People who repair vehicles, put up fences and do building work often have to drag or tension something heavy where there is no power and no vehicle to pull with. They need a cable come-along: a portable puller that one person hooks between an anchor and a load and works with a hand lever.

The user must be able to draw the cable out by hand when it is slack, and pull the load in by pumping the lever. The load must stay held whenever the lever is let go. Under load the user must also be able to let the cable out again in small steps, with the load held throughout. The anchor end must line itself up with the pull without twisting the cable.

It lives in a truck or shed and is used in rain, dust and mud, often by gloved hands, with little care beyond some grease. It is not for lifting people or overhead loads. The rated pull is stated with the cable drawn out, as is usual for winches.

| Need | Target or limit |
|---|---|
| Rated pull at the load hook | 2 t (19.6 kN) |
| Strength | nothing parts or lets go at 1.5 times the rated pull |
| Travel of the load hook | 1 m or more |
| Hand force at the rated pull, cable drawn out | 600 N or less |
| Pull-in for each full stroke | 15 mm or more |
| Let-out step under load | 10 mm or less at the hook |
| Hooks | go over a 15 mm ring or shackle bow |
| Anchor hook | turns right round |
| Height, lever upright, hooks laid aside | 550 mm or less |
| Width of the body | 100 mm or less |
| Mass with cable | 4.5 kg or less |
| Yearly volume | 50,000 |

---

**Two legs of rope, because one needs too long a lever**

The hand and the height limit settle the layout. With some 50 mm of body below the axle, 550 mm leaves less than 500 mm of lever. On one line of rope, 19.6 kN on a drum with the rope's centre at 20 mm gives 392 N m, and 600 N would need an arm of 0.65 m. So the rope runs from the drum round a pulley block and back to the frame. Each leg carries 9.8 kN, and the drum sees 196 N m on the first layer.

At 1.5 times the rating a leg carries 14.7 kN. The rope is 5 mm compacted 8xK19S, grade 2160, which breaks at 24 kN straight and at an estimated 19.7 kN where it bends. The same rope in 4 mm would give 24 × 16/25 = 15.4 kN straight and about 12.6 kN bent, which is too little.

**A narrow drum that heaps its rope**

One metre of hook travel takes 2 m of rope. In a single layer, with three wraps kept on, that is 19 wraps, or 96 mm of barrel. The body would be nearly 150 mm wide against a limit of 100. I use a 28 mm barrel with layers of 5, 5, 5 and 3 wraps. The price is a lever arm that grows from 20 to 32.9 mm, so the worst drum torque is 9.8 kN × 32.9 mm = 322 N m.

The barrel is 35 mm across. A thinner one would ease the hand, but the rope's end has to be held even if the user draws off every wrap. A swaged 11 mm ball does that, sunk in the barrel's wall. The wall is (35 - 12.3)/2 = 11.35 mm, and a 30 mm barrel would leave only 8.85.

**Two ratchet wheels that are also the drum's flanges**

A 5 mm wheel is keyed and staked on each end of the barrel. Ten teeth would let out 10.3 mm at the hook on the top layer, so I take 16, which give 6.5 mm. The tooth faces are hooked, so load draws the pawls in. The tips stand at 40 mm, above the top of the rope at 35.4.

The holding pawl is a folded channel of 3 mm steel. Its blade spans both wheels, and its ears sit 0.5 mm inside the frame, so its pivot is sheared rather than bent. Between the wheels the blade is cut back, so that heaped rope cannot lift it.

**Pulling in and letting out with one lever**

Two fingers on a cross tube drive the wheels. An extension spring hooks into a slot in a loose selector plate. At one end of the slot it turns the fingers into the teeth, and at the other it lifts them.

A friction brake could let the load out smoothly, but rain and grease would change its hold. I let out tooth by tooth instead. With the fingers set to lift, the last part of the forward swing brings them against the holding pawl's sleeve, which turns them into the teeth. The selector's nose then rests on a pad on the holding pawl. Once the fingers have the load, the spring throws the blade out, and easing the handle back returns one tooth. Set to pull, the selector stands 19 degrees further round and misses the pad.

**A strap frame and a forked handle**

Full side plates as deep as the wheels would add 52 × 274 × 3.5 mm of steel on each side, 0.8 kg in all, and use up most or all of the reserve in mass. Two C45 straps, 28 × 3.5 mm, carry the pull, and a 1.5 mm sheet guard covers the drum from below. The straps close from 50 mm apart at the drum to 13 at the anchor. That offset bends them, to an estimated 550 to 780 MPa at the rated pull, so they are hardened to 42 HRC.

The handle is two 26 × 3 mm straps, riveted together above a fork. The top layer asks about 900 N at the grip. At the pawl bolt, 316 mm away, the pair has a section modulus of 653 mm³: 900 × 316/653 = 435 MPa. Mild steel would bend, so the straps are C45 tempered to 30 HRC.

**Hooks and swivel**

Both hooks are the same 42CrMo4 forging with a sprung latch. The anchor hook is pinned in a clevis that turns on a headed stem, and the stem swings on a frame bolt. The stem's 11 mm shank carries 19.6 kN/95 mm² = 206 MPa.

**How the pieces are made at 50,000 a year**

- Straps, cheeks, wheels, fingers, pawl and clevis are stamped, then hardened and plated. This asks for one thickness in each piece, rounded corners and generous bends.
- The barrel and cross tube are cold formed, with ends soft enough to stake.
- Hooks and stem are forged, with 7 degrees of draft, then drilled.
- The sheave is turned and case-hardened, the sleeves are cut from tube, and the grip is moulded.

The steel pieces made for the puller are zinc plated against rain, except the stainless drive spring and the powder-coated guard. The 42 HRC straps and all other plated pieces as hard, such as the springs, must be baked after plating against hydrogen cracking. Pivots are greased. The rope is bought with its eye made up and must come with a breaking-load certificate. M8 bolts of class 10.9, nuts, rivets, split pin and clip are standard.

**Order of assembly**

1. Rivet the latches to the hooks. Stake the wheels to the barrel, the fingers to the cross tube over the loose selector, and the release pad's plate into the holding pawl.
2. Rivet the handle and push on the grip. Bolt in the drive pawl, hook on its spring, then put in the drum and its axle sleeve.
3. Put the stem through clevis and saddle, head it, and pin in the hook. Bolt up the block.
4. Stack the frame on three pilot pins with handle, holding pawl, swivel and rope eye. Close it with the short bolts, one of which also holds the rope guide, then fit the guard and main bolts.
5. Reeve the rope's plain end through block, guide and barrel, and swage on its ball.

**Against the brief**

- Rated pull and 1.5 times strength: to be tested. At 29.4 kN the stem sees 309 MPa against a yield of 355. The frame's offset may take a set; its yield has to be worked out at that pull. The sleeve in the load hook's eye is expected to dent from about 10 kN, half the rated pull, so it must be made harder or the eye's seat broader.
- Travel: met, 1.2 m with three wraps left.
- Hand force, cable drawn out: 9.8 kN × 20/384 = 510 N before friction and an estimated 545 N with it. At under a tenth below the limit, that estimate doesn't show it met; friction is to be tested, and the handle lengthened if need be. The 545 N holds for the first 0.13 m of pull-in only: on the second layer the same pull already takes about 660 N.
- Pull-in: met, five teeth or 19.6 mm on the first layer. The fifth click has under a degree in hand before the cross tube meets a taut rope; four still give 15.7 mm.
- Let-out step: met by geometry, 6.5 mm at most. The release itself is to be tested, since play in the pivots eats into the fingers' grip. So is letting go of the lever in mid-step: it then kicks back, and the blade has to catch the next tooth. Play and the blade's drop time have to be worked out before release.
- Hooks: met, 16.7 mm with the latch open.
- Anchor hook turning right round: met, the clevis turns on a round shank without a stop. Lining up under load is to be tested.
- Height: met, 490 mm. Width: met, 80 mm over the bolt ends.
- Mass: met. It is planned at 3.5 kg; a tally of the pieces comes nearer 3.9.
- Drawing out by hand: met, with the fingers lifted the thumb tail swings the blade out to 41.8 mm, past the 40 mm tips.
- Rain, mud and gloves: to be tested on the blade and selector.

One trade-off and one danger remain. The rated pull takes about 900 N on the last layer, so one person will not reach it with the rope nearly wound in. Guarding the rope against overload is missed: on the first two layers the handle outlasts it, and the model has no fuse. The instructions forbid a pipe on the handle. That won't stop every user, and a rope that parts whips back, so the puller isn't released until a fuse has been worked out for the lever that gives way above the last layer's 322 N m at the drum but below the 19.7 kN × 20 mm = 394 N m that break the rope on the first. On the first layer that means 32 to 39 kN at the hook; the stem yields near 34 and must be made stronger, and the frame's offset has to be worked out up to 39 too. Tests must show what the bent rope really bears, since the 19.7 kN is an estimate, that the fuse keeps to this narrow window with greased and with muddy pivots, and that the load then stays held and can still be let out.

design.py (build123d, millimetres) builds the pieces and their assembly, and ends with product, the parts list, where each made piece names the folder of its shop programs. Its other words: bodies: what moves as one, the first standing still; joins: how the copies of a body hold; joints: a tree, each at 0 in the pose drawn; stops: copies that meet at the end of a range; couples: gears, screws, belts and cables; followers: pushed along until they touch; springs: their two ends; cables: drawn only; order: each copy with the way it comes from, and how far; show: about six seconds of the product at work; stands: false if it is held, hung or bolted down; mounted: what a wall, door or bench holds; set: formed after fitting; slack: loose by nature, but captive; pushed: stays until it is moved on; in_place: wound, tied or threaded where it sits; carries: the load of its use; yearly: how many are made in a year; spec: the ratings, loads, sizes and flows of such a product. Part 1 of 2:

FILE: design.py
"""Hand-lever cable puller, 2 ton. Pieces lie in side view: x toward the load, y up, z across the frame."""
from math import acos, atan2, cos, degrees, hypot, radians, sin

from build123d import *

RATED_PULL, HAND_FORCE = 19600, 550  # N; the pull is on two legs of rope, and takes 545 N at the grip on the first layer, 900 N on the last
# The tempered handle is no overload fuse. The rope bears twice the rated pull where it bends, which takes 1090 N at the grip or more.

# Bolts (ISO 4017 M8 class 10.9, nylon-insert nuts ISO 7040, tightened to 15 N m, in the handle to 8) and the sleeves that they clamp
BOLT_D, BOLT_AF, BOLT_HEAD = 8, 13, 5.3
NUT_H, INSERT_D, INSERT_H = 6.8, 12.2, 2.4  # on the far side
BOLT_HOLE, SLEEVE_D, PIVOT_HOLE, BEARING_BORE = 8.4, 12, 12.5, 12.3  # punched pivots have more play than bores
PLAY, CLIP_PLAY = 0.3, 0.05

# Frame; a path is the centre line of a strap, as (along, z)
FRAME_T, FRAME_BENDS = 3.5, (6, 6, 5.3, 5.3)  # inside radii; at the anchor end, which carries the whole pull, the bends lie close to the sleeves
FRAME_W, BAY, ANCHOR_GAP, ROPE_GAP = 28, 50, 13, 8
MAIN_X, ANCHOR_X, GUIDE_X, EYE_X, TIP_X = 64, -121, 98, 124, 137
FRAME_PATH = [(x, (gap + FRAME_T) / 2) for x, gap in
              ((-TIP_X, ANCHOR_GAP), (-109, ANCHOR_GAP), (-77, BAY), (76.5, BAY), (85.5, ROPE_GAP), (TIP_X, ROPE_GAP))]
FRAME_HOLES = (ANCHOR_X, -MAIN_X, 0, MAIN_X, GUIDE_X, EYE_X)
ANCHOR_TIP_R, ROPE_TIP_R = 12, 6
GUARD_T, GUARD_R, GUARD_DEPTH, GUARD_TOP, GUARD_FOOT, GUARD_REACH, GUARD_CORNER = 1.5, 2, 52, 12, 55, 80, 11
GUARD_GAP, GUARD_HOLE = BAY + 2 * FRAME_T + 0.2, 9  # with room for the coat
GUIDE_T, GUIDE_W, GUIDE_TOP = 2, 16, 32
GUIDE_GAP = ROPE_GAP + 2 * FRAME_T

# Drum and rope
TEETH, TIP_R, ROOT_R, WHEEL_T = 16, 40, 33.5, 5
TOOTH = [(ROOT_R, 1.4, 1.2), (TIP_R, 0, 1), (TIP_R, 4, 3), (33.8, 17.5, 6)]  # (r, angle, corner radius); the face is hooked, and draws the pawls in
TOOTH_PITCH = 360 / TEETH
BARREL_D, BARREL_L, BARREL_END_D, BARREL_AF = 35, 28, 28, 22  # its wall takes the rope's ball; square ends key the wheels
BARREL_KEY, BARREL_LIP = (BARREL_END_D, BARREL_AF, BARREL_AF), 1.5  # the lip holds the wheels against the rope's side thrust
LIP_H, LIP_STOCK, KEY_PLAY = 2, 2.8, 0.2  # staked ends
HUB_END = BARREL_L / 2 + WHEEL_T + LIP_STOCK
# The rope passes through the barrel beside its bore, and ends in a swaged ball that bears the rated pull with no wrap left.
# The ball lies sunk below the rope's bed and clear of the axle; the corner of its seat opens into the bore
ROPE_HOLE, ROPE_HOLE_Y, ROPE_HOLE_Z, BALL_D, BALL_X = 5.5, -9.7, -7, 11, 6.8
SEAT_D, SEAT_X, EXIT_D, EXIT_X, MOUTH_D, MOUTH_X, DRILL_POINT = 11.3, 3.75, 8, -5.2, 13, -17.2, 118  # the exit widens to ease the rope out
ROPE_D, WRAPS, WRAP_PITCH, LAYER_RISE = 5, (5, 5, 5, 3), 5.05, 4.3  # wraps in each layer
FIRST_LAYER = (BARREL_D + ROPE_D) / 2
TOP_LAYER = FIRST_LAYER + (len(WRAPS) - 1) * LAYER_RISE
THIMBLE_EYE, THIMBLE_L, THIMBLE_T, THIMBLE_W = 12.7, 25.4, 0.8, 6.8  # AN100-6, inside sizes; its groove is drawn flat
FERRULE_D, FERRULE_L, FERRULE_BORE = 12, 27, 7.5  # EN 13411-3 size 6, as pressed round the two ropes
FERRULE_AT = 25

# Handle, about the axle, with y along it
STRAP_T, HANDLE_W, HANDLE_L, FORK, FORK_KNEE, FORK_TOP, HANDLE_R = 3, 26, 433, 43, 103, 186, 8
HANDLE_PATH = [(y, (gap + STRAP_T) / 2) for y, gap in ((-HANDLE_W / 2, FORK), (FORK_KNEE, FORK), (FORK_TOP, 0), (HANDLE_L, 0))]
FORK_SLOPE = degrees(atan2(FORK / 2, FORK_TOP - FORK_KNEE))
PAWL_AT, RIVET_FIRST, RIVET_PITCH = 68, 198, 65
RIVETS = 4  # the last lies under the grip, where its heads are barbs
RIVET_D, RIVET_HOLE, RIVET_HEAD, RIVET_H = 6, 6.2, 11.5, 1.2  # DIN 7338 A
RIVETS_AT = [RIVET_FIRST + k * RIVET_PITCH for k in range(RIVETS)]
HANDLE_HOLES = [(0, PIVOT_HOLE), (PAWL_AT, BOLT_HOLE), *((y, RIVET_HOLE) for y in RIVETS_AT)]
STOP_AT, STOP_W, STOP_H, STOP_R, STOP_CUT = 46, 5, 6, 4.8, 10.8  # a lug lanced from the far strap stops the lifted fingers
STOP_ROOT = STOP_AT - STRAP_T / 2 - STOP_R
COTTER_AT, COTTER_HOLE, COTTER_WIRE, COTTER_EYE = 156, 4, 1.8, 2.8  # ISO 1234 split pin, the drive spring's upper anchor
GRIP_AT, GRIP_L, GRIP_W, GRIP_T, GRIP_EDGE, GRIP_DRAFT = 330, 108, 31, 15, 2.5, 2
GRIP_CAP, GRIP_STEP, GRIP_LIP, GRIP_LIP_H = 6, 0.4, 1.2, 3
GRIP_TIGHT, GRIP_MOUTH = 0.8, 1.5  # on the two straps together, with a lead-in
SCALLOP_CRESTS, SCALLOP_H = (27, 48, 70), 3
WAVES, WAVE_FIRST, WAVE_PITCH, WAVE_DEPTH = 5, 30, 14, 0.4
WAVE_UPPER, WAVE_TIP, WAVE_LOWER = [(-8, 0), (-3, 3.5), (3, 4), (7.5, 8)], (9, 8.6), [(9.6, 7), (4.5, 1.5), (-2, 0.5), (-7, -1)]

# Drive pawl, about its bolt, lifted off the teeth; corners are (x, y, radius)
TAB_FROM, TAB_TO, TAB_Y, TAB_LAP, LOST_MOTION = -7.9, -2.9, -15, 4, 19  # the selector's tab, and its play in the finger's notch in degrees
HEEL = [(TAB_FROM, -17.2, 1), (TAB_FROM, -12.4, 1), (STOP_W / 2, -13.4, 1), (STOP_W / 2, -24, 1), (8.7, -24, 2), (9, -11, 6)]  # with that notch
FINGER = [(-39, -27.3, 1.6), (-35, -25.4, 3), (-30.5, -15, 5), (-16, -14.5, 8), *HEEL, (13.3, -5, 8), (13.3, 13.3, 13), (-10, 13.3, 11),
          (-17, -2.6, 4), (-37, -2, 8), (-39.8, -18, 12)]
TUBE_D, COLLAR_D, COLLAR_L = 14, 19, 8
TUBE_KEY, TUBE_LIP, TUBE_BORE, PAWL_SLEEVE_D = (TUBE_D, 12.4, TUBE_D), 0.6, 10.3, 10
SELECTOR_T, SELECTOR_R = 2, 1
SELECTOR_Z, COLLAR_AT = (PLAY - BARREL_L) / 2, SELECTOR_T + PLAY - BARREL_L / 2
SELECTOR = [(10, -12, 10), (22.6, 8.6, 4.2), (14.6, 11.6, 5), (8.6, 17.4, 7), (0.2, 18.5, 2), (-4, 27, 3.5), (-14, 20, 3), (-11.5, -2, 4)]
NOSE, NOSE_KNEE, NOSE_CRANK = (-52.4, -12, 2), -16, 9  # the selector's arm lies beside the far finger, cranked clear of the wheel
# The spring's hook stays at either end of a slot: the first end lifts the pawl to let out, the last turns it into the teeth.
SLOT, SLOT_W = [(-6, 21), (-2.5, 14.5), (6.5, 13.3), (12, 8), (16.5, 6.5)], 2.5
DRIVE_SPRING_D, DRIVE_SPRING_WIRE = 9, 1.4

# Holding pawl, a channel about its sleeve, with x along the blade; the flanges pass outside the wheels
HOLD_T, HOLD_R, HOLD_GAP, EAR_R, EAR_ROOT = 3, 4.5, 43, 12, 7
BLADE_DROP, BLADE_REACH, BLADE_TILT, BLADE_BEVEL, BLADE_RIM = 16, 51.5, -16, 66, 9  # the bevel beds flat on a tooth
RELIEF_W, RELIEF_L = BARREL_L, 14.5  # between the wheels the blade is cut back beyond their tips, so that heaped rope can't lift it
THUMB_KNEE, THUMB_L, THUMB_ANGLE, THUMB_FAR, THUMB_NEAR, THUMB_R = -13, 22, 39, -12, 3, 3  # the tail that frees the drum
FOOT_R = 3
HOLD_SPRING = dict(wire=1.4, r=7.3, pitch=1.6, turn=5 * 360 + 140, legs=(29, 22), foot=10)
HOLD_SPRING_Z, HOLD_SPRING_TURN = 10.5, -46.4
LEG_HOLE, LEG_AT = 3.6, (9.6, 1.9)  # in the blade, as (x, z)

# Letting down: near the end of the stroke the holding pawl's sleeve turns the lifted fingers into the teeth. The selector's nose lands on
# the trigger's pad and gives way against the drive spring, which throws the blade out once the fingers have the load; one tooth goes back
# with each stroke. Set to wind, the selector stands further round by its lost motion, and its nose passes the pad untouched.
TRIGGER_T, TRIGGER_R, TRIGGER_HUB, TRIGGER_Z = 3, 2.5, 13, -2
PAD_FROM, PAD_TO, PAD_Y, PAD_END = 8, 22, 2, -10
TRIGGER_FOOT, TENON_L, MORTISE_W, MORTISE_L = 9, 4.8, 3.6, 6.8  # it stands on the blade
STAKE_LIP, STAKE_H, STAKE_STOCK = 1, 0.8, 1.9

# Swivel
STEM_EYE, STEM_HOLE, STEM_T, STEM_D, STEM_NECK, STEM_SHOULDER, FORGE_DRAFT = 28, 13, 10, 11, 26, 16, 7
STEM_HEAD, STEM_HEAD_H = 16, 4.5
CLEVIS_T, CLEVIS_R, CLEVIS_W, CLEVIS_GAP, CLEVIS_REACH, SWIVEL_HOLE = 3, 4.5, 26, 23, 36, 11.5
SADDLE_W, SADDLE_T, SADDLE_R, SADDLE_LIFT = 22, 8, 3, 0.4  # a thick washer that bears in the bends, so that the clevis is only pulled
PIN_CLIP = (10, 20, 1.2)  # DIN 6799: groove, outside, thickness
PIN_D, PIN_HEAD, PIN_HEAD_H, PIN_GRIP, PIN_TAIL = 12, 15, 5, CLEVIS_GAP + 2 * CLEVIS_T + 2 * PLAY, 3

# Hook, about its eye; sections are (x, y, width, thickness)
EYE_R, EYE_WIRE = 13, 11
HOOK = [(EYE_R, 0, 9, 8.5), (22, 0, 16, 11), (35, 5, 17, 14), (48, 15, 19, 17.5), (63, 20, 20.5, 19), (78, 14, 20.5, 18),
        (85, 0, 20, 16), (80, -13, 17, 13.5), (69, -20.5, 12.5, 11.5), (58, -24, 9.5, 9.5), (50, -27, 8.4, 8.4)]
HOOK_TIP_R, HOOK_EDGES = 4.4, [0.25] * 9 + [0.35, 0.48]  # the edge radii as shares of the sections; the tip is round
LATCH_AT, LUG_R, LUG_NEAR, LUG_FAR = (24, -13), 4.5, 0.3, 5.7  # lug and spring together fill the latch
LATCH_T, LATCH_R, LATCH_GAP, LATCH_L, LATCH_DROP, LATCH_SHUT = 1, 1, 12, 33, 5.5, 0.4
LATCH_EAR = 7.5  # the ears straddle the hook's neck, which guides the latch
LATCH_RIVET_D, LATCH_HOLE, LATCH_RIVET_HEAD, LATCH_RIVET_H = 4, 4.3, 8, 1.3  # DIN 6791
LATCH_SPRING = dict(wire=1, r=4, pitch=1.05, turn=4 * 360 + 162, legs=(12, 20))  # 75 N mm when shut
LATCH_SPRING_Z, LATCH_SPRING_TURN = LUG_NEAR + LATCH_SPRING["wire"] / 2, 106

# Block
CHEEK_R, CHEEK_NOSE, BLOCK_L, BLOCK_GAP = 25, 12.5, 43, ANCHOR_GAP
SHEAVE_D, SHEAVE_W, SHEAVE_EDGE = 44, 12, 0.5
SHEAVE_ROOT, GROOVE_R, GROOVE_FLARE = 35, 2.7, 20  # for 5 mm rope


def polar(r, angle, at=(0, 0)):
    return at[0] + r * cos(radians(angle)), at[1] + r * sin(radians(angle))


def outline(corners):
    """The face inside corners (x, y, radius)."""
    with BuildSketch() as sketch:
        with BuildLine():
            FilletPolyline([c[:2] for c in corners], radius=[c[2] for c in corners], close=True)
        make_face()
    return sketch.sketch


def bent(path, t, *radii):
    """The section of strip t thick along a centre line, with an inside radius at each bend."""
    with BuildSketch() as sketch:
        with BuildLine():
            FilletPolyline(path, radius=[r + t / 2 for r in radii])
        trace(line_width=t)
    return sketch.sketch


def folded(side, gap, t, r):
    """A U of sheet, gap wide inside, whose legs have the outline side and rise from its lowest edge."""
    box, leg = side.bounding_box(), (gap + t) / 2
    with BuildPart() as part:
        with BuildSketch(ALONG_Y):
            add(bent([(box.max.Y + t, -leg), (box.min.Y + t / 2, -leg), (box.min.Y + t / 2, leg), (box.max.Y + t, leg)], t, r, r))
        extrude(amount=box.size.X, both=True)
        extrude(side, gap, both=True, mode=Mode.INTERSECT)
    return part.part


def lug(width, reach, hole):
    """A leg with a round end about its hole, reach above its root."""
    with BuildSketch() as leg:
        Circle(width / 2)
        Rectangle(width, reach, align=(Align.CENTER, Align.MAX))
        Circle(hole / 2, mode=Mode.SUBTRACT)
    return leg.sketch


def flatted(key, larger=0):
    """A round with flats; key is its diameter and its widths along x and y."""
    d, x, y = (size + larger for size in key)
    with BuildSketch() as sketch:
        Circle(d / 2)
        Rectangle(x, y, mode=Mode.INTERSECT)
    return sketch.sketch


def pear(r, nose, length):
    slant = degrees(acos((r - nose) / length))
    with BuildSketch() as sketch:
        Circle(r)
        Polygon(polar(r, -slant), polar(nose, -slant, (length, 0)), polar(nose, slant, (length, 0)), polar(r, slant), align=None)
        with Locations((length, 0)):
            Circle(nose)
    return sketch.sketch


def pad(face, thickness, taper, edge):
    """A slab with draft from its middle plane and rounded edges."""
    with BuildPart() as slab:
        extrude(face, thickness / 2, dir=(0, 0, 1))
        draft(slab.faces() - slab.faces().filter_by(Axis.Z), Plane.XY, taper)
        fillet(slab.edges().group_by(Axis.Z)[-1], edge)
        mirror(about=Plane.XY)
    return slab.part


def tube(d, bore, length):
    with BuildPart() as part:
        with BuildSketch():
            Circle(d / 2)
            Circle(bore / 2, mode=Mode.SUBTRACT)
        extrude(amount=length)
    return part.part


def torsion_spring(wire, r, pitch, turn, legs, foot=0):
    """The first leg comes in along +y, from a foot along z if it has one; the coil winds anticlockwise and rises along z."""
    with BuildPart() as spring:
        with BuildLine() as path:
            if foot:
                FilletPolyline((r, -legs[0], -foot), (r, -legs[0], 0), (r, 0, 0), radius=FOOT_R)
            else:
                Line((r, -legs[0]), (r, 0))
            coil = Helix(pitch, pitch * turn / 360, r)
            Line(coil @ 1, coil @ 1 + Vector(polar(legs[1], turn + 90)))
        with BuildSketch(Plane((r, -legs[0], -foot), z_dir=(0, 0, 1) if foot else (0, 1, 0))):
            Circle(wire / 2)
        sweep(path=path.wire())
    return spring.part


ALONG_Y = Plane((0, 0, 0), x_dir=(0, 1, 0), z_dir=(1, 0, 0))  # sections drawn as (y, z)


def make_frame_strap():
    with BuildPart() as strap:
        with BuildSketch(Plane.XZ):
            add(bent(FRAME_PATH, FRAME_T, *FRAME_BENDS))
        extrude(amount=FRAME_W / 2, both=True)
        fillet(strap.edges().filter_by(Axis.Z).group_by(Axis.X)[0], ANCHOR_TIP_R)
        fillet(strap.edges().filter_by(Axis.Z).group_by(Axis.X)[-1], ROPE_TIP_R)
        with Locations([(x, 0) for x in FRAME_HOLES]):
            Hole(BOLT_HOLE / 2)
    return strap.part


def guard_side():
    knee = GUARD_T + GUARD_R - GUARD_DEPTH
    half = [(GUARD_FOOT, -GUARD_DEPTH, 0), (GUARD_FOOT, knee, 0), (GUARD_REACH, GUARD_TOP, GUARD_CORNER)]
    with BuildSketch() as side:
        add(outline(half + [(-x, y, r) for x, y, r in half[::-1]]))
        with GridLocations(MAIN_X, 0, 3, 1):
            Circle(GUARD_HOLE / 2, mode=Mode.SUBTRACT)
    return side.sketch


def make_guard():
    return folded(guard_side(), GUARD_GAP, GUARD_T, GUARD_R)


def make_rope_guide():
    with BuildPart() as guide:
        with BuildSketch(ALONG_Y):
            SlotOverall(2 * GUIDE_TOP, GUIDE_GAP + 2 * GUIDE_T)
            SlotOverall(2 * (GUIDE_TOP - GUIDE_T), GUIDE_GAP, mode=Mode.SUBTRACT)
        extrude(amount=GUIDE_W, both=True)
        extrude(lug(GUIDE_W, GUIDE_TOP + 1, BOLT_HOLE), GUIDE_GAP, both=True, mode=Mode.INTERSECT)
    return guide.part


def make_main_sleeve():
    return tube(SLEEVE_D, BOLT_HOLE, BAY)


def make_short_sleeve():
    return tube(SLEEVE_D, BOLT_HOLE, BLOCK_GAP)


def make_tip_sleeve():
    return tube(SLEEVE_D, BOLT_HOLE, ROPE_GAP)


def make_pawl_sleeve():
    return tube(PAWL_SLEEVE_D, BOLT_HOLE, FORK)


def make_ratchet_wheel():
    with BuildPart() as wheel:
        with BuildSketch():
            add(outline([(*polar(r, k * TOOTH_PITCH + a), corner) for k in range(TEETH) for r, a, corner in TOOTH]))
            add(flatted(BARREL_KEY, KEY_PLAY), mode=Mode.SUBTRACT)
        extrude(amount=WHEEL_T)
    return wheel.part


def keyed_hub(key, lip, bore, shoulders, staked):
    """A tube with flats that key two plates in phase; its ends are staked over them, or stand as made."""
    end = BARREL_L / 2 + WHEEL_T
    with BuildPart() as hub:
        extrude(flatted(key), end if staked else HUB_END, both=True)
        with BuildSketch(Plane.XY.offset(shoulders[0])):
            Circle(key[0] / 2)
        extrude(amount=shoulders[1] - shoulders[0])
        if staked:
            with BuildSketch(Plane.XY.offset(end), Plane.XY.offset(-end - LIP_H)):
                add(flatted(key, 2 * lip))
            extrude(amount=LIP_H)
        Hole(bore / 2)
    return hub.part


def make_barrel(staked=True):
    with BuildPart() as barrel:
        add(keyed_hub(BARREL_KEY, BARREL_LIP, BEARING_BORE, (-BARREL_L / 2, BARREL_L / 2), staked))
        with Locations((0, 0, -BARREL_L / 2)):
            add(tube(BARREL_D, BEARING_BORE, BARREL_L))
        for d, x, side in ((SEAT_D, SEAT_X, 90), (EXIT_D, EXIT_X, -90)):
            with Locations(Location((x, ROPE_HOLE_Y, ROPE_HOLE_Z), (0, side, 0))):
                CounterSinkHole(ROPE_HOLE / 2, d / 2, counter_sink_angle=DRILL_POINT)
        with Locations(Location((MOUTH_X, ROPE_HOLE_Y, ROPE_HOLE_Z), (0, -90, 0))):
            CounterSinkHole(EXIT_D / 2, MOUTH_D / 2, EXIT_X - MOUTH_X, 90)
    return barrel.part


def make_wire_rope():
    """The rope as it lies on the drum, with its end stop."""
    with BuildPart() as rope:
        with BuildSketch(Plane.XZ):
            for layer, wraps in enumerate(WRAPS):
                middle = (-1) ** layer * (wraps - WRAPS[0] - 0.5) * WRAP_PITCH / 2  # each layer starts at the wheel where the last one ended
                with Locations((FIRST_LAYER + layer * LAYER_RISE, middle)):
                    with GridLocations(0, WRAP_PITCH, 1, wraps):
                        Circle(ROPE_D / 2)
                    Rectangle(LAYER_RISE if layer else 1, (wraps - 1) * WRAP_PITCH, align=(Align.MAX, Align.CENTER))
        revolve(axis=Axis.Z)
        with Locations((BALL_X, ROPE_HOLE_Y, ROPE_HOLE_Z)):
            Sphere(BALL_D / 2)
        with BuildSketch(Plane.YZ.offset(BALL_X)), Locations((ROPE_HOLE_Y, ROPE_HOLE_Z)):
            Circle(ROPE_D / 2)
        extrude(amount=-BALL_X - FIRST_LAYER)
    return rope.part


def make_thimble():
    r, tip = THIMBLE_EYE / 2, THIMBLE_L - THIMBLE_EYE / 2
    touch = polar(r, degrees(acos(r / tip)))
    with BuildSketch() as eye:
        Circle(r)
        Polygon((touch[0], -touch[1]), (tip, 0), touch, align=None)
    with BuildPart() as thimble:
        with BuildSketch():
            offset(eye.sketch, THIMBLE_T)
            add(eye.sketch, mode=Mode.SUBTRACT)
        extrude(amount=THIMBLE_W / 2, both=True)
    return thimble.part


def make_ferrule():
    with BuildPart() as ferrule:
        with BuildSketch(ALONG_Y):
            Circle(FERRULE_D / 2)
            SlotOverall(FERRULE_BORE, ROPE_D, mode=Mode.SUBTRACT)
        extrude(amount=FERRULE_L)
    return ferrule.part


def make_handle_strap():
    with BuildPart() as strap:
        with BuildSketch(ALONG_Y):
            add(bent(HANDLE_PATH, STRAP_T, HANDLE_R, HANDLE_R))
        extrude(amount=HANDLE_W / 2, both=True)
        fillet(strap.edges().filter_by(Axis.Z).group_by(Axis.Y)[0], HANDLE_W / 2 - 1)
        fillet(strap.edges().filter_by(Axis.Z).group_by(Axis.Y)[-1], STRAP_T)
        for y, d in HANDLE_HOLES:
            with Locations((0, y)):
                Hole(d / 2)
    return strap.part


COTTER_SEAT = Pos(0, FORK_TOP, STRAP_T / 2) * Rot(-FORK_SLOPE, 0, 0) * Pos(0, (COTTER_AT - FORK_TOP) / cos(radians(FORK_SLOPE)))


def make_spring_strap():
    """The far strap of the handle, pierced for the split pin and lanced for the fingers' stop."""
    middle = (FORK + STRAP_T) / 2
    with BuildPart() as strap:
        add(make_handle_strap())
        with Locations(COTTER_SEAT):
            Cylinder(COTTER_HOLE / 2, 2 * STRAP_T, mode=Mode.SUBTRACT)
        with Locations((0, STOP_ROOT + STOP_CUT / 2, middle)):
            Box(STOP_W, STOP_CUT, STRAP_T, mode=Mode.SUBTRACT)
        with BuildSketch(ALONG_Y):
            add(bent([(STOP_ROOT - 1, middle), (STOP_AT, middle), (STOP_AT, FORK / 2 - STOP_H)], STRAP_T, STOP_R))
        extrude(amount=STOP_W / 2, both=True)
    return strap.part


def make_split_pin():
    """The eye stands inside the fork; the legs are opened flat outside."""
    eye, back = -STRAP_T / 2 - COTTER_EYE - COTTER_WIRE / 2, (STRAP_T + COTTER_WIRE) / 2
    with BuildPart() as pin:
        with Locations(Location((0, 0, eye), (90, 0, 0))):
            Torus(COTTER_EYE, COTTER_WIRE / 2)
        with BuildSketch(Plane.XY.offset(eye + COTTER_EYE - 0.3)):
            Circle(COTTER_WIRE)
        extrude(amount=back - eye - COTTER_EYE + 0.3)
        with Locations(Location((0, 0, back), (0, 90, 0))):
            Cylinder(COTTER_WIRE / 2, 4 * COTTER_HOLE)
    return pin.part

def make_handle_rivet():
    with BuildPart() as rivet:
        Cylinder(RIVET_D / 2, 2 * STRAP_T)
        with Locations((0, 0, STRAP_T + RIVET_H / 2), (0, 0, -STRAP_T - RIVET_H / 2)):
            Cylinder(RIVET_HEAD / 2, RIVET_H)
        fillet(rivet.edges().group_by(Axis.Z)[0] + rivet.edges().group_by(Axis.Z)[-1], RIVET_H / 2)
    return rivet.part

def grip_body():
    side, top, lip = GRIP_W / 2, GRIP_L - GRIP_CAP, GRIP_W / 2 + GRIP_LIP
    crests = [(side + SCALLOP_H, y, 4) for y in SCALLOP_CRESTS] + [(side + SCALLOP_H + 1.5, top, 3.2)]
    hollows = [(side, SCALLOP_CRESTS[0] - 10, 22)] + [(side - 1, (a[1] + b[1]) / 2, 14) for a, b in zip(crests, crests[1:])]
    scallops = [corner for pair in zip(hollows, crests) for corner in pair]
    with BuildPart() as body:
        add(pad(outline([(-side, 0.2, 2.8), (side, 0.2, 2.8), *scallops, (-side, top + 1, 3)]), GRIP_T, GRIP_DRAFT, GRIP_EDGE))
        add(pad(outline([(-lip, 0, 1.4), (lip, 0, 1.4), (lip, GRIP_LIP_H, 1.4), (-lip, GRIP_LIP_H, 1.4)]), GRIP_T + 2 * GRIP_LIP, GRIP_DRAFT, 1))
        cap = side - GRIP_STEP
        add(pad(outline([(-cap, top - 8, 3), (cap - 1, top - 8, 3), (cap - 1, GRIP_L, 3), (-cap, GRIP_L, 3)]), GRIP_T - 2 * GRIP_STEP, GRIP_DRAFT, 2))
        with BuildSketch() as wave:
            with BuildLine():
                Spline(WAVE_UPPER)
                ThreePointArc(WAVE_UPPER[-1], WAVE_TIP, WAVE_LOWER[0])
                Spline(WAVE_LOWER)
                Line(WAVE_LOWER[-1], WAVE_UPPER[0])
            make_face()
        with BuildSketch(Plane.XY.offset(GRIP_T / 2), Plane.XY.offset(-GRIP_T / 2)):
            with Locations([(0, WAVE_FIRST + k * WAVE_PITCH) for k in range(WAVES)]):
                add(wave.sketch)
        extrude(amount=WAVE_DEPTH, both=True, mode=Mode.SUBTRACT)
    return body.part


def grip_socket():
    with BuildPart() as socket:
        Box(HANDLE_W - GRIP_TIGHT, HANDLE_L - GRIP_AT, 2 * STRAP_T - GRIP_TIGHT, align=(Align.CENTER, Align.MIN, Align.CENTER))
        with BuildSketch(Plane.XZ):
            Rectangle(HANDLE_W - GRIP_TIGHT + 2 * GRIP_MOUTH, 2 * STRAP_T - GRIP_TIGHT + 2 * GRIP_MOUTH)
        extrude(amount=-2 * GRIP_MOUTH, taper=30)
    return socket.part


def make_grip():
    with BuildPart() as grip:
        add(grip_body())
        add(grip_socket(), mode=Mode.SUBTRACT)
    return grip.part


def make_pawl_finger():
    with BuildPart() as finger:
        with BuildSketch():
            add(outline(FINGER))
            add(flatted(TUBE_KEY, KEY_PLAY), mode=Mode.SUBTRACT)
        extrude(amount=WHEEL_T)
    return finger.part


def make_cross_tube(staked=True):
    with BuildPart() as cross:
        add(keyed_hub(TUBE_KEY, TUBE_LIP, TUBE_BORE, (-BARREL_L / 2, BARREL_L / 2), staked))
        with Locations((0, 0, COLLAR_AT)):
            add(tube(COLLAR_D, TUBE_BORE, COLLAR_L))
    return cross.part


def selector_plate(nose=NOSE):
    with BuildSketch() as plate:
        add(outline([nose, *SELECTOR]))
        Circle((TUBE_D + PLAY) / 2, mode=Mode.SUBTRACT)
        with BuildLine() as slot:
            FilletPolyline(SLOT, radius=SLOT_W)
        SlotArc(slot.wire(), SLOT_W, mode=Mode.SUBTRACT)
    return plate.sketch


def make_selector_plate():
    middle, knee = SELECTOR_T / 2, (NOSE_KNEE, SELECTOR_T / 2)
    with BuildPart() as plate:
        with BuildSketch(Plane.XZ):
            add(bent([polar(FORK, 180 - NOSE_CRANK, knee), knee, (FORK, middle)], SELECTOR_T, SELECTOR_R))
        extrude(amount=FORK, both=True)
        extrude(selector_plate(), FORK, both=True, mode=Mode.INTERSECT)
        with BuildSketch(ALONG_Y.offset(TAB_FROM)):
            add(bent([(TAB_Y + 2 * SELECTOR_T, middle), (TAB_Y, middle), (TAB_Y, -TAB_LAP)], SELECTOR_T, SELECTOR_R))
        extrude(amount=TAB_TO - TAB_FROM)
    return plate.part


def pawl_flange():
    """From the ear down to the blade's tip."""
    foot, rim, under = HOLD_R - BLADE_DROP, BLADE_RIM - BLADE_DROP, -BLADE_DROP - HOLD_T
    back, front = (polar(EAR_R, degrees(atan2(y, x) + turn * acos(EAR_R / hypot(x, y)))) for x, y, turn in ((-EAR_ROOT, foot, -1), (BLADE_REACH, rim, 1)))
    with BuildSketch() as side:
        Circle(EAR_R)
        add(outline([(*back, 0), (-EAR_ROOT, foot, 0), (-EAR_ROOT, under, 0), (BLADE_REACH, under, 0), (BLADE_REACH, rim, HOLD_T), (*front, 0)]))
        Circle(PIVOT_HOLE / 2, mode=Mode.SUBTRACT)
    return side.sketch


def blade_cuts():
    """The rope's relief, the trigger's mortise and the hole for the spring's leg, as (x, z)."""
    with BuildSketch() as cuts:
        with Locations((BLADE_REACH, 0)):
            RectangleRounded(2 * RELIEF_L, RELIEF_W, HOLD_T)
        with Locations((0, TRIGGER_Z + TRIGGER_T / 2)):
            SlotOverall(MORTISE_L, MORTISE_W)
        with Locations(LEG_AT):
            Circle(LEG_HOLE / 2)
    return cuts.sketch


def make_holding_pawl():
    middle = -BLADE_DROP - HOLD_T / 2
    with BuildPart() as pawl:
        add(folded(pawl_flange(), HOLD_GAP, HOLD_T, HOLD_R))
        with BuildSketch(Plane.XY.offset(THUMB_FAR)):
            add(bent([(0, middle), (THUMB_KNEE, middle), polar(THUMB_L, 180 + THUMB_ANGLE, (THUMB_KNEE, middle))], HOLD_T, HOLD_R))
        extrude(amount=THUMB_NEAR - THUMB_FAR)
        fillet(pawl.edges().filter_by(Plane.XY).sort_by(Axis.X)[:2], THUMB_R)
        with BuildSketch(Plane.XZ):
            add(blade_cuts())
        extrude(amount=2 * BLADE_DROP, mode=Mode.SUBTRACT)
        with Locations(Location((BLADE_REACH, -BLADE_DROP), (0, 0, BLADE_BEVEL))):
            Box(4 * HOLD_T, HOLD_T, BAY, align=(Align.CENTER, Align.MAX, Align.CENTER), mode=Mode.SUBTRACT)
    return pawl.part


def trigger_plate(tenon):
    """Hub, arm and foot; the hub is open where the pad is folded from."""
    knee, foot = PAD_Y + TRIGGER_R, TRIGGER_FOOT / 2
    with BuildSketch() as plate:
        Circle(TRIGGER_HUB)
        add(outline([(0, knee, 0), (PAD_TO, knee, 0), (PAD_TO, TRIGGER_HUB, 8), (0, TRIGGER_HUB, 0)]))
        add(outline([(foot, knee, 0), (foot, -BLADE_DROP, 0), (PAD_TO, -BLADE_DROP, 0), (PAD_TO, knee, 0)]), mode=Mode.SUBTRACT)
        Rectangle(TRIGGER_FOOT, BLADE_DROP, align=(Align.CENTER, Align.MAX))
        Rectangle(TENON_L, BLADE_DROP + tenon, align=(Align.CENTER, Align.MAX))
    return plate.sketch


def make_release_trigger(staked=True):
    half, head = TRIGGER_T / 2, (TENON_L + 2 * STAKE_LIP, STAKE_H, TRIGGER_T + 2 * STAKE_LIP)
    with BuildPart() as trigger:
        with BuildSketch(ALONG_Y.offset(PAD_FROM)):
            add(bent([(PAD_Y + TRIGGER_R + 1, half), (PAD_Y - half, half), (PAD_Y - half, PAD_END)], TRIGGER_T, TRIGGER_R))
        extrude(amount=PAD_TO - PAD_FROM)
        extrude(trigger_plate(HOLD_T if staked else HOLD_T + STAKE_STOCK), TRIGGER_T)
        Hole(PIVOT_HOLE / 2)
        if staked:
            with Locations((0, -BLADE_DROP - HOLD_T - STAKE_H / 2, half)):
                Box(*head)
    return trigger.part


def make_holding_spring():
    return torsion_spring(**HOLD_SPRING)


def stem_forging(headed):
    """Flat eye and round shank; the head is orbit-riveted to a stop once clevis and saddle are on, too lightly to swell the shank."""
    seat, r = STEM_NECK + CLEVIS_T + SADDLE_LIFT + SADDLE_T + 2 * PLAY, STEM_D / 2
    end = seat + STEM_HEAD_H * (STEM_HEAD / STEM_D) ** 2
    tip = [(seat + STEM_HEAD_H, 0, 0), (seat + STEM_HEAD_H, STEM_HEAD / 2, 1.5), (seat, STEM_HEAD / 2, 0.5), (seat, r, 0)]
    if not headed:
        tip = [(end + 0.5, 0, 0), (end - 0.5, r, 2)]
    touch = polar(STEM_EYE / 2, 60)
    half = [(*touch, 0), (STEM_NECK - 6, STEM_SHOULDER / 2, 4), (STEM_NECK, STEM_SHOULDER / 2, 2.5)]
    with BuildSketch() as eye:
        Circle(STEM_EYE / 2)
        add(outline([(x, -y, corner) for x, y, corner in half] + half[::-1]))
    with BuildPart() as stem:
        add(pad(eye.sketch, STEM_T, FORGE_DRAFT, 1.5))
        revolve(outline([(STEM_EYE / 2, 0, 0), *tip, (STEM_NECK - 6, r, 4), (STEM_EYE / 2, r - 2, 0)]), Axis.X)
    return stem.part


def make_swivel_stem(headed=True):
    with BuildPart() as stem:
        add(stem_forging(headed))
        Hole(STEM_HOLE / 2)
    return stem.part


def make_clevis():
    with BuildPart() as clevis:
        add(folded(lug(CLEVIS_W, CLEVIS_REACH, PIVOT_HOLE), CLEVIS_GAP, CLEVIS_T, CLEVIS_R))
        with Locations(Plane.XZ):
            Hole(SWIVEL_HOLE / 2)
    return clevis.part


def make_saddle():
    with BuildPart() as saddle:
        with BuildSketch(ALONG_Y):
            RectangleRounded(SADDLE_T, SADDLE_W, SADDLE_R)
        extrude(amount=CLEVIS_W / 2, both=True)
        with Locations(Plane.XZ):
            Hole(SWIVEL_HOLE / 2)
    return saddle.part


def make_clevis_pin():
    groove, _, clip_t = PIN_CLIP
    with BuildPart() as pin:
        Cylinder(PIN_HEAD / 2, PIN_HEAD_H, align=(Align.CENTER, Align.CENTER, Align.MIN))
        Cylinder(PIN_D / 2, PIN_GRIP + clip_t + PIN_TAIL, align=(Align.CENTER, Align.CENTER, Align.MAX))
        fillet(pin.edges().group_by(Axis.Z)[0] + pin.edges().group_by(Axis.Z)[-1], 0.5)
        with Locations((0, 0, -PIN_GRIP - clip_t - CLIP_PLAY)):
            add(tube(PIN_HEAD, groove, clip_t + CLIP_PLAY), mode=Mode.SUBTRACT)
    return pin.part


def hook_forging():
    spine = Spline([s[:2] for s in HOOK])
    with BuildPart() as hook:
        for (x, y, width, thick), edge in zip(HOOK, HOOK_EDGES):
            with BuildSketch(Plane((x, y, 0), x_dir=(0, 0, 1), z_dir=spine.tangent_at(Vector(x, y)))):
                face, r = width / 2 - thick / 2 * sin(radians(FORGE_DRAFT)), edge * min(width, thick)
                half = [(0, -width / 2, 0), (thick / 2, -face, r), (thick / 2, face, r)]
                add(outline(half + [(-u, -v, corner) for u, v, corner in half]))
        loft()
        with Locations(HOOK[-1][:2]):
            Sphere(HOOK_TIP_R)
        Torus(EYE_R, EYE_WIRE / 2)
        for height in (LUG_NEAR, -LUG_FAR):
            with BuildSketch():
                SlotCenterPoint((LATCH_AT[0], LATCH_AT[1] + LUG_R), LATCH_AT, 2 * LUG_R)
            extrude(amount=height, taper=FORGE_DRAFT)
    return hook.part


def make_hook():
    with BuildPart() as hook:
        add(hook_forging())
        with Locations(LATCH_AT):
            Hole(LATCH_HOLE / 2)
    return hook.part


def latch_side():
    knee = LATCH_R - LATCH_DROP
    with BuildSketch() as side:
        add(outline([(-LUG_R, -LATCH_DROP - LATCH_T, 0), (LATCH_L, -LATCH_DROP - LATCH_T, 0), (LATCH_L, knee + 2, 1), (LUG_R + 2, knee + 4, 3),
                     (LUG_R - 1, LATCH_EAR, 3.5), (-LUG_R, LATCH_EAR, 4)]))
        Circle(LATCH_HOLE / 2, mode=Mode.SUBTRACT)
    return side.sketch


def make_latch():
    return folded(latch_side(), LATCH_GAP, LATCH_T, LATCH_R)


def make_latch_spring():
    return torsion_spring(**LATCH_SPRING)


def make_latch_rivet():
    grip = LATCH_GAP + 2 * LATCH_T
    with BuildPart() as rivet:
        Cylinder(LATCH_RIVET_D / 2, grip)
        with Locations((0, 0, (grip + LATCH_RIVET_H) / 2), (0, 0, -(grip + LATCH_RIVET_H) / 2)):
            Cylinder(LATCH_RIVET_HEAD / 2, LATCH_RIVET_H)
        fillet(rivet.edges().group_by(Axis.Z)[0] + rivet.edges().group_by(Axis.Z)[-1], 1)
        with Locations((0, 0, grip / 2 + LATCH_RIVET_H)):
            Hole(0.35 * LATCH_RIVET_D, 0.8 * LATCH_RIVET_D)
    return rivet.part


def make_block_cheek():
    with BuildPart() as cheek:
        extrude(pear(CHEEK_R, CHEEK_NOSE, BLOCK_L), STRAP_T)
        with Locations((0, 0), (BLOCK_L, 0)):
            Hole(BOLT_HOLE / 2)
    return cheek.part


GROOVE_SIDE = polar(GROOVE_R, 90 + GROOVE_FLARE, (SHEAVE_ROOT / 2 + GROOVE_R, 0))
GROOVE_LIP = polar((SHEAVE_D / 2 - GROOVE_SIDE[0]) / cos(radians(GROOVE_FLARE)), GROOVE_FLARE, GROOVE_SIDE)


def make_sheave():
    with BuildPart() as sheave:
        Cylinder(SHEAVE_D / 2, SHEAVE_W)
        chamfer(sheave.edges().filter_by(GeomType.CIRCLE), SHEAVE_EDGE)
        with BuildSketch(Plane.XZ):
            with BuildLine():
                ThreePointArc(GROOVE_SIDE, (SHEAVE_ROOT / 2, 0), (GROOVE_SIDE[0], -GROOVE_SIDE[1]))
                Polyline(GROOVE_SIDE, GROOVE_LIP, (GROOVE_LIP[0], -GROOVE_LIP[1]), (GROOVE_SIDE[0], -GROOVE_SIDE[1]))
            make_face()
        revolve(axis=Axis.Z, mode=Mode.SUBTRACT)
        Hole(BEARING_BORE / 2)
    return sheave.part


def hexagon(height):
    with BuildPart() as part:
        with BuildSketch():
            RegularPolygon(BOLT_AF / 2, 6, major_radius=False)
        extrude(amount=height)
        with BuildPart(mode=Mode.INTERSECT) as blank:
            Cylinder(BOLT_AF / 2 + 1.2, height, align=(Align.CENTER, Align.CENTER, Align.MIN))
            chamfer(blank.edges().filter_by(GeomType.CIRCLE), 1.1)
    return part.part


def make_bolt(length):
    with BuildPart() as bolt:
        add(hexagon(BOLT_HEAD))
        Cylinder(BOLT_D / 2, length, align=(Align.CENTER, Align.CENTER, Align.MAX))
        chamfer(bolt.edges().group_by(Axis.Z)[0], 0.6)
    return bolt.part


def make_lock_nut():
    with BuildPart() as nut:
        add(hexagon(NUT_H))
        Cylinder(INSERT_D / 2, NUT_H + INSERT_H, align=(Align.CENTER, Align.CENTER, Align.MIN))
        chamfer(nut.edges().group_by(Axis.Z)[-1], 0.9)
        Hole(BOLT_D / 2)
    return nut.part


def make_e_clip(groove, outside, t):
    with BuildPart() as clip:
        add(tube(outside, groove, t))
        Box(outside, 0.8 * groove, 2 * t, align=(Align.MIN, Align.CENTER, Align.CENTER), mode=Mode.SUBTRACT)
    return clip.part


AXLE_HEIGHT, HANDLE_LEAN, DRUM_TURN, STEM_SAG, SWIVEL_TURN = 120.2, 3.5, 101.5, 67, 45
FRAME = Pos(0, 0, AXLE_HEIGHT) * Rot(90, 0, 0)
DRUM = FRAME * Rot(0, 0, DRUM_TURN)
HANDLE = FRAME * Rot(0, 0, HANDLE_LEAN)
DRIVE = HANDLE * Pos(0, PAWL_AT)
HOLD = FRAME * Pos(-MAIN_X, 0) * Rot(0, 0, BLADE_TILT)
HOLD_COIL = FRAME * Pos(-MAIN_X, 0, HOLD_SPRING_Z) * Rot(0, 0, HOLD_SPRING_TURN) * Rot(0, 180, 0)
STEM = FRAME * Pos(ANCHOR_X, 0) * Rot(0, 0, 180 + STEM_SAG)
CLEVIS = STEM * Pos(STEM_NECK + PLAY, 0) * Rot(SWIVEL_TURN, 0, 0)
PIN = CLEVIS * Pos(CLEVIS_REACH, 0)
ANCHOR_HOOK = PIN * Rot(0, 0, -37) * Rot(-16, -20, 0)
BLOCK_TURN = (-47, 23, 5)
BLOCK = FRAME * Pos(156, 10, -37) * Rot(*BLOCK_TURN)
LOAD_HOOK = BLOCK * Pos(BLOCK_L, 0) * Rot(0, 0, -4) * Pos(EYE_R - (EYE_WIRE + SLEEVE_D) / 2 - 0.1, 0)
HOOKS = (ANCHOR_HOOK, LOAD_HOOK)
LATCHES = [hook * Pos(LATCH_AT) * Rot(0, 0, LATCH_SHUT) for hook in HOOKS]
LATCH_COILS = [latch * Pos(0, 0, LATCH_SPRING_Z) * Rot(0, 0, LATCH_SPRING_TURN) for latch in LATCHES]
EYE = FRAME * Pos(EYE_X, 0)
FERRULE = EYE * Pos(FERRULE_AT, 0) * Rot(*BLOCK_TURN)
COTTER = HANDLE * Rot(0, 180, 0) * COTTER_SEAT


def at(place, x=0, y=0, z=0):
    return (place * Pos(x, y, z)).position


def way(place, x=0, y=0, z=1):
    return at(place, x, y, z) - at(place)


# The drive spring's loops pass through the slot and the split pin's eye
SPRING_FOOT = at(DRIVE, SLOT[0][0], SLOT[0][1] + (SLOT_W - DRIVE_SPRING_WIRE) / 2 - PLAY, SELECTOR_Z + SELECTOR_T / 2)
SPRING_TOP = at(COTTER, 0, (COTTER_WIRE + DRIVE_SPRING_WIRE) / 2 + PLAY, -STRAP_T / 2 - 2 * COTTER_EYE - COTTER_WIRE / 2)
DRIVE_SPRING_L = round((SPRING_TOP - SPRING_FOOT).length)


def make_drive_spring():
    return tube(DRIVE_SPRING_D, DRIVE_SPRING_D - 2 * DRIVE_SPRING_WIRE, DRIVE_SPRING_L)


# Each bolt: its place, and the width that it clamps
MAIN_BOLTS = [(FRAME * Pos(x, 0), GUARD_GAP + 2 * GUARD_T) for x in (-MAIN_X, 0, MAIN_X)]
PAWL_BOLT = (DRIVE, FORK + 2 * STRAP_T)
SHORT_BOLTS = [(FRAME * Pos(ANCHOR_X, 0), ANCHOR_GAP + 2 * FRAME_T), (FRAME * Pos(GUIDE_X, 0), GUIDE_GAP + 2 * GUIDE_T),
               (BLOCK, BLOCK_GAP + 2 * STRAP_T), (BLOCK * Pos(BLOCK_L, 0), BLOCK_GAP + 2 * STRAP_T)]
THIMBLE_BOLT = (EYE, GUIDE_GAP)
BOLTS = [*MAIN_BOLTS, PAWL_BOLT, *SHORT_BOLTS, THIMBLE_BOLT]

if __name__ == "__main__":
    frame_strap, main_sleeve, short_sleeve, tip_sleeve = make_frame_strap(), make_main_sleeve(), make_short_sleeve(), make_tip_sleeve()

    wheel, finger, cheek, rivet = make_ratchet_wheel(), make_pawl_finger(), make_block_cheek(), make_handle_rivet()
    hook, latch, latch_spring, latch_rivet = make_hook(), make_latch(), make_latch_spring(), make_latch_rivet()
    main_bolt, short_bolt, nut = make_bolt(75), make_bolt(35), make_lock_nut()
    sides = (BARREL_L / 2, -BARREL_L / 2 - WHEEL_T)

    assembly = Compound(children=[
        *[FRAME * Rot(turn, 0, 0) * frame_strap for turn in (0, 180)],  # Frame strap
        FRAME * make_guard(),  # Guard-1
        FRAME * Pos(GUIDE_X, 0) * Rot(0, 0, 180) * make_rope_guide(),  # Rope guide-1
        *[place * Pos(0, 0, -BAY / 2) * main_sleeve for place, _ in MAIN_BOLTS],  # Main sleeve
        *[place * Pos(0, 0, -BLOCK_GAP / 2) * short_sleeve for place in (STEM, BLOCK, BLOCK * Pos(BLOCK_L, 0))],  # Short sleeve
        *[FRAME * Pos(x, 0, -ROPE_GAP / 2) * tip_sleeve for x in (GUIDE_X, EYE_X)],  # Tip sleeve
        DRUM * make_barrel(),  # Barrel-1
        *[DRUM * Pos(0, 0, z) * wheel for z in sides],  # Ratchet wheel
        DRUM * make_wire_rope(),  # Wire rope-1
        EYE * make_thimble(),  # Thimble-1
        FERRULE * make_ferrule(),  # Ferrule-1
        HANDLE * make_handle_strap(),  # Handle strap-1
        HANDLE * Rot(0, 180, 0) * make_spring_strap(),  # Spring strap-1
        *[HANDLE * Pos(0, y) * rivet for y in RIVETS_AT],  # Handle rivet
        HANDLE * Pos(0, GRIP_AT) * make_grip(),  # Grip-1
        COTTER * make_split_pin(),  # Split pin-1
        DRIVE * Pos(0, 0, -FORK / 2) * make_pawl_sleeve(),  # Pawl sleeve-1
        DRIVE * make_cross_tube(),  # Cross tube-1
        *[DRIVE * Pos(0, 0, z) * finger for z in sides],  # Pawl finger
        DRIVE * Pos(0, 0, SELECTOR_Z) * make_selector_plate(),  # Selector plate-1
        Plane(SPRING_FOOT, z_dir=SPRING_TOP - SPRING_FOOT).location * make_drive_spring(),  # Drive spring-1
        HOLD * make_holding_pawl(),  # Holding pawl-1
        HOLD * Pos(0, 0, TRIGGER_Z) * make_release_trigger(),  # Release trigger-1
        HOLD_COIL * make_holding_spring(),  # Holding spring-1
        STEM * make_swivel_stem(),  # Swivel stem-1
        PIN * Rot(0, 0, -90) * make_clevis(),  # Clevis-1
        CLEVIS * Pos(CLEVIS_T + SADDLE_LIFT + SADDLE_T / 2, 0) * Rot(0, 0, -90) * make_saddle(),  # Saddle-1
        PIN * Pos(0, 0, CLEVIS_GAP / 2 + CLEVIS_T) * make_clevis_pin(),  # Clevis pin-1
        PIN * Pos(0, 0, CLEVIS_GAP / 2 + CLEVIS_T - PIN_GRIP - PIN_CLIP[2]) * make_e_clip(*PIN_CLIP),  # Pin clip-1
        *[place * hook for place in HOOKS],  # Hook
        *[place * latch for place in LATCHES],  # Latch
        *[place * latch_spring for place in LATCH_COILS],  # Latch spring
        *[place * latch_rivet for place in LATCHES],  # Latch rivet
        *[BLOCK * Pos(0, 0, z) * cheek for z in (BLOCK_GAP / 2, -BLOCK_GAP / 2 - STRAP_T)],  # Block cheek
        BLOCK * make_sheave(),  # Sheave-1
        *[place * Pos(0, 0, grip / 2) * main_bolt for place, grip in MAIN_BOLTS],  # Main bolt
        DRIVE * Pos(0, 0, PAWL_BOLT[1] / 2) * Rot(0, 0, 20) * make_bolt(60),  # Pawl bolt-1
        *[place * Pos(0, 0, grip / 2) * Rot(0, 0, 30) * short_bolt for place, grip in SHORT_BOLTS],  # Short bolt
        EYE * Pos(0, 0, THIMBLE_BOLT[1] / 2) * make_bolt(30),  # Thimble bolt-1
        *[place * Pos(0, 0, -grip / 2) * Rot(180, 0, 0) * nut for place, grip in BOLTS],  # Lock nut
    ])


def made(name, material, finish, **more):
    return {name: {"folder": name.lower().replace(" ", "_"), "material": material, "finish": finish, **more}}


def copies(name, *numbers):
    return [f"{name}-{n}" for n in numbers]


def hinge(name, on, moves, place, axis=(0, 0, 1), **more):
    return {"name": name, "type": "hinge", "on": on, "moves": moves, "at": at(place), "axis": way(place, *axis), **more}


def put(names, place=FRAME, side=(0, 0, 1), travel=60):
    return {"put": [names] if isinstance(names, str) else names, "from": way(place, *side), "travel": travel}


def bolted(bolt, n, place):
    return [put(bolt, place, NEAR, 80), put(f"Lock nut-{n}", place, FAR, 20)]


def torsion(copy, place, first, second, wire, r, pitch, turn, legs, foot=0):
    tip = polar(legs[1], turn + 90, polar(r, turn))
    return {"copy": copy, "from": [first, at(place, r, -legs[0])], "to": [second, at(place, *tip, pitch * turn / 360)]}


def latched(n):
    place = LATCHES[n - 1]
    return {"group": f"hook {n}", "steps": [
        {"put": [f"Hook-{n}"]}, put(f"Latch spring-{n}", place, NEAR, 20),
        {"put": [f"Latch-{n}"], "path": [way(place, -13, 0, 0), way(place, 0, -20, 0)]}, put(f"Latch rivet-{n}", place, FAR, 20)]}


ZINC, YELLOW = "zinc steel", "#b89c52 metal"  # clear and yellow passivated zinc
S355, S235, DC01, C10C, C45 = "structural steel S355", "mild steel S235", "steel DC01", "cold-heading steel C10C", "steel C45"
WIRE, STAINLESS = "spring steel", "stainless steel 304"
FREE_CUTTING, BOLT_STEEL, ALLOY_STEEL = "free-cutting steel 11SMnPb30", "bolt steel 23MnB4", "alloy steel 42CrMo4"
NEAR, FAR, UP, DOWN = (0, 0, 1), (0, 0, -1), (0, 1, 0), (0, -1, 0)
GUIDE_Y = (FRAME_W / 2 + GUIDE_TOP - GUIDE_T) / 2
ROPE_R = (SHEAVE_ROOT + ROPE_D) / 2
EYE_ROPE = (THIMBLE_EYE + ROPE_D) / 2 + THIMBLE_T


def through(body, place, point, heading):
    return [body, at(place, *point), way(place, *heading)]


def swing(place, to):
    """The axis and angle of the turn from one place to another."""
    pairs = [(way(place, *v), way(to, *v)) for v in ((1, 0, 0), UP, NEAR)]
    return sum((a.cross(b) for a, b in pairs), Vector()).normalized(), degrees(acos((sum(a.dot(b) for a, b in pairs) - 1) / 2))


HOOK_AXIS, HOOK_SWING = swing(ANCHOR_HOOK, PIN)
LEAD_AXIS, LEAD_SWING = swing(BLOCK, FRAME * Rot(0, -4, -6))
LEVER, HOLD_SWING, LATCH_OPEN = [-72.8, 63.5], [-7.1, 0.8], 40.7  # a taut rope turns the cross tube back from -57, after the last click
TRAVEL = 1200  # until the red end of the rope shows, with three wraps left on the barrel
PAID_OUT, CLICKS, PAWL_IN, PAWL_OVER, PAWL_DROP = -32 * TOOTH_PITCH, 5, 28.3, 19.6, 27
SEATED, SHORT, STROKE, LET_GO = 58.9, 3, 63, 54  # handle angles: the fingers meet a held tooth, or drop in short of it; the stroke ends; the blade is let go
PULLED_IN = PAID_OUT + (1 + CLICKS) * TOOTH_PITCH


def pumped(lever, pawl, seconds, **more):
    return {"move": {"lever": lever, "drive pawl": pawl, "selector": LOST_MOTION, **more}, "seconds": seconds, "steady": True}


def click_back(clicks):
    """The handle goes back while the fingers click over the teeth."""
    backs = [SEATED - SHORT - k * TOOTH_PITCH for k in range(1, clicks + 1)]
    return [pumped(back + ahead, pawl, seconds) for back in backs for ahead, pawl, seconds in ((9, PAWL_OVER, 0.08), (0, PAWL_OVER, 0.05), (0, PAWL_DROP, 0.03))]


def wind(drum):
    """The handle winds to its stop, and eases the load onto the blade."""
    return [pumped(STROKE, PAWL_IN, 0.7), pumped(SEATED, PAWL_IN, 0.1, drum=drum)]


def let_down():
    """The lifted fingers are cammed in and take the load, the blade is thrown out, and the drum goes back one tooth."""
    def loaded(lever, seconds, **more):
        return {"move": {"lever": lever, "drive pawl": PAWL_IN, "drum": PULLED_IN + lever - SEATED, **more}, "seconds": seconds, "steady": True}

    out = {"holding pawl": HOLD_SWING[0]}
    return [{"move": {"drive pawl": 0, "selector": 0}, "seconds": 0.2}, {"move": {"lever": SEATED - 0.5}, "seconds": 0.4, "steady": True},
            loaded(SEATED + 2, 0.1), loaded(STROKE, 0.15, **out), loaded(LET_GO, 0.2, **out), loaded(SEATED - TOOTH_PITCH, 0.3)]


product = {
    "name": "Hand-lever cable puller, 2 ton",
    "yearly": 50000,
    "pieces": {
        **made("Frame strap", C45, ZINC), **made("Handle strap", C45, ZINC), **made("Spring strap", C45, ZINC), **made("Block cheek", C45, ZINC),
        **made("Guard", DC01, "black paint"), **made("Rope guide", S235, ZINC),
        **made("Main sleeve", C45, ZINC), **made("Short sleeve", C45, ZINC), **made("Tip sleeve", C45, ZINC), **made("Pawl sleeve", C45, ZINC),
        **made("Barrel", BOLT_STEEL, YELLOW, set=True), **made("Ratchet wheel", C45, YELLOW),
        **made("Cross tube", C10C, YELLOW, set=True), **made("Pawl finger", C45, YELLOW), **made("Selector plate", DC01, YELLOW),
        **made("Holding pawl", C45, ZINC), **made("Release trigger", S235, ZINC, set=True),
        **made("Drive spring", STAINLESS, STAINLESS), **made("Holding spring", WIRE, ZINC, flexible=True), **made("Latch spring", WIRE, ZINC, flexible=True),
        **made("Grip", "TPE", "#e8344e plastic"),
        **made("Swivel stem", S355, ZINC, set=True), **made("Clevis", C45, ZINC), **made("Saddle", C45, ZINC), **made("Clevis pin", ALLOY_STEEL, ZINC),
        **made("Hook", ALLOY_STEEL, YELLOW), **made("Latch", DC01, YELLOW), **made("Sheave", FREE_CUTTING, ZINC),
        "Wire rope": {"bought": "galvanised compacted wire rope 5 mm 8xK19S-IWRC, grade 2160 (24 kN), 3.2 m, last 0.4 m red, with swage ball 11 mm",
                      "material": "steel", "finish": ZINC, "grams": 370},
        "Thimble": {"bought": "rope thimble AN100-6, made up in the rope's eye", "material": "mild steel", "finish": ZINC},
        "Ferrule": {"bought": "ferrule EN 13411-3 size 6, pressed on the rope's eye", "material": "aluminium", "finish": "aluminium"},
        "Handle rivet": {"bought": "flat head solid rivet DIN 7338 A 6 x 10, steel", "material": "mild steel", "finish": ZINC, "set": True},
        "Latch rivet": {"bought": "semi-tubular rivet DIN 6791 4 x 16, steel", "material": "mild steel", "finish": ZINC, "set": True},
        "Split pin": {"bought": "opened split pin ISO1234 4 x 10", "material": "mild steel", "finish": ZINC, "set": True},
        "Main bolt": {"bought": "ISO4017 M8x75 10.9", "finish": ZINC}, "Pawl bolt": {"bought": "ISO4017 M8x60 10.9", "finish": ZINC},
        "Short bolt": {"bought": "ISO4017 M8x35 10.9", "finish": ZINC}, "Thimble bolt": {"bought": "ISO4017 M8x30 10.9", "finish": ZINC},
        "Lock nut": {"bought": "ISO7040 M8", "finish": ZINC}, "Pin clip": {"bought": "DIN6799 10"},
    },
    "bodies": {
        "frame": copies("Frame strap", 1, 2),
        "drum": ["Barrel-1", "Wire rope-1", *copies("Ratchet wheel", 1, 2)],
        "handle": ["Handle strap-1", "Spring strap-1", *copies("Handle rivet", 1, 2, 3, 4), "Grip-1", "Split pin-1",
                   "Pawl sleeve-1", "Pawl bolt-1", "Lock nut-4", "Drive spring-1"],
        "drive pawl": ["Cross tube-1", *copies("Pawl finger", 1, 2)], "selector": ["Selector plate-1"],
        "holding pawl": ["Holding pawl-1", "Release trigger-1"],
        "stem": ["Swivel stem-1"],
        "clevis": ["Clevis-1", "Saddle-1", "Clevis pin-1", "Pin clip-1"],
        "anchor hook": ["Hook-1", "Latch rivet-1", "Latch spring-1"], "anchor latch": ["Latch-1"],
        "ferrule": ["Ferrule-1"],
        "block": [*copies("Block cheek", 1, 2), *copies("Short sleeve", 2, 3), *copies("Short bolt", 3, 4), *copies("Lock nut", 7, 8)],
        "sheave": ["Sheave-1"],
        "load hook": ["Hook-2", "Latch rivet-2", "Latch spring-2"], "load latch": ["Latch-2"],
    },
    "joins": [
        *[["Barrel-1", wheel, "stake"] for wheel in copies("Ratchet wheel", 1, 2)],
        *[["Cross tube-1", plate, "stake"] for plate in copies("Pawl finger", 1, 2)],
        ["Release trigger-1", "Holding pawl-1", "stake"],
        ["Wire rope-1", "Barrel-1", "linked"],
        ["Grip-1", "Handle strap-1", "press"], ["Grip-1", "Spring strap-1", "press"],  # one press, on the riveted pair and over its last rivet
    ],
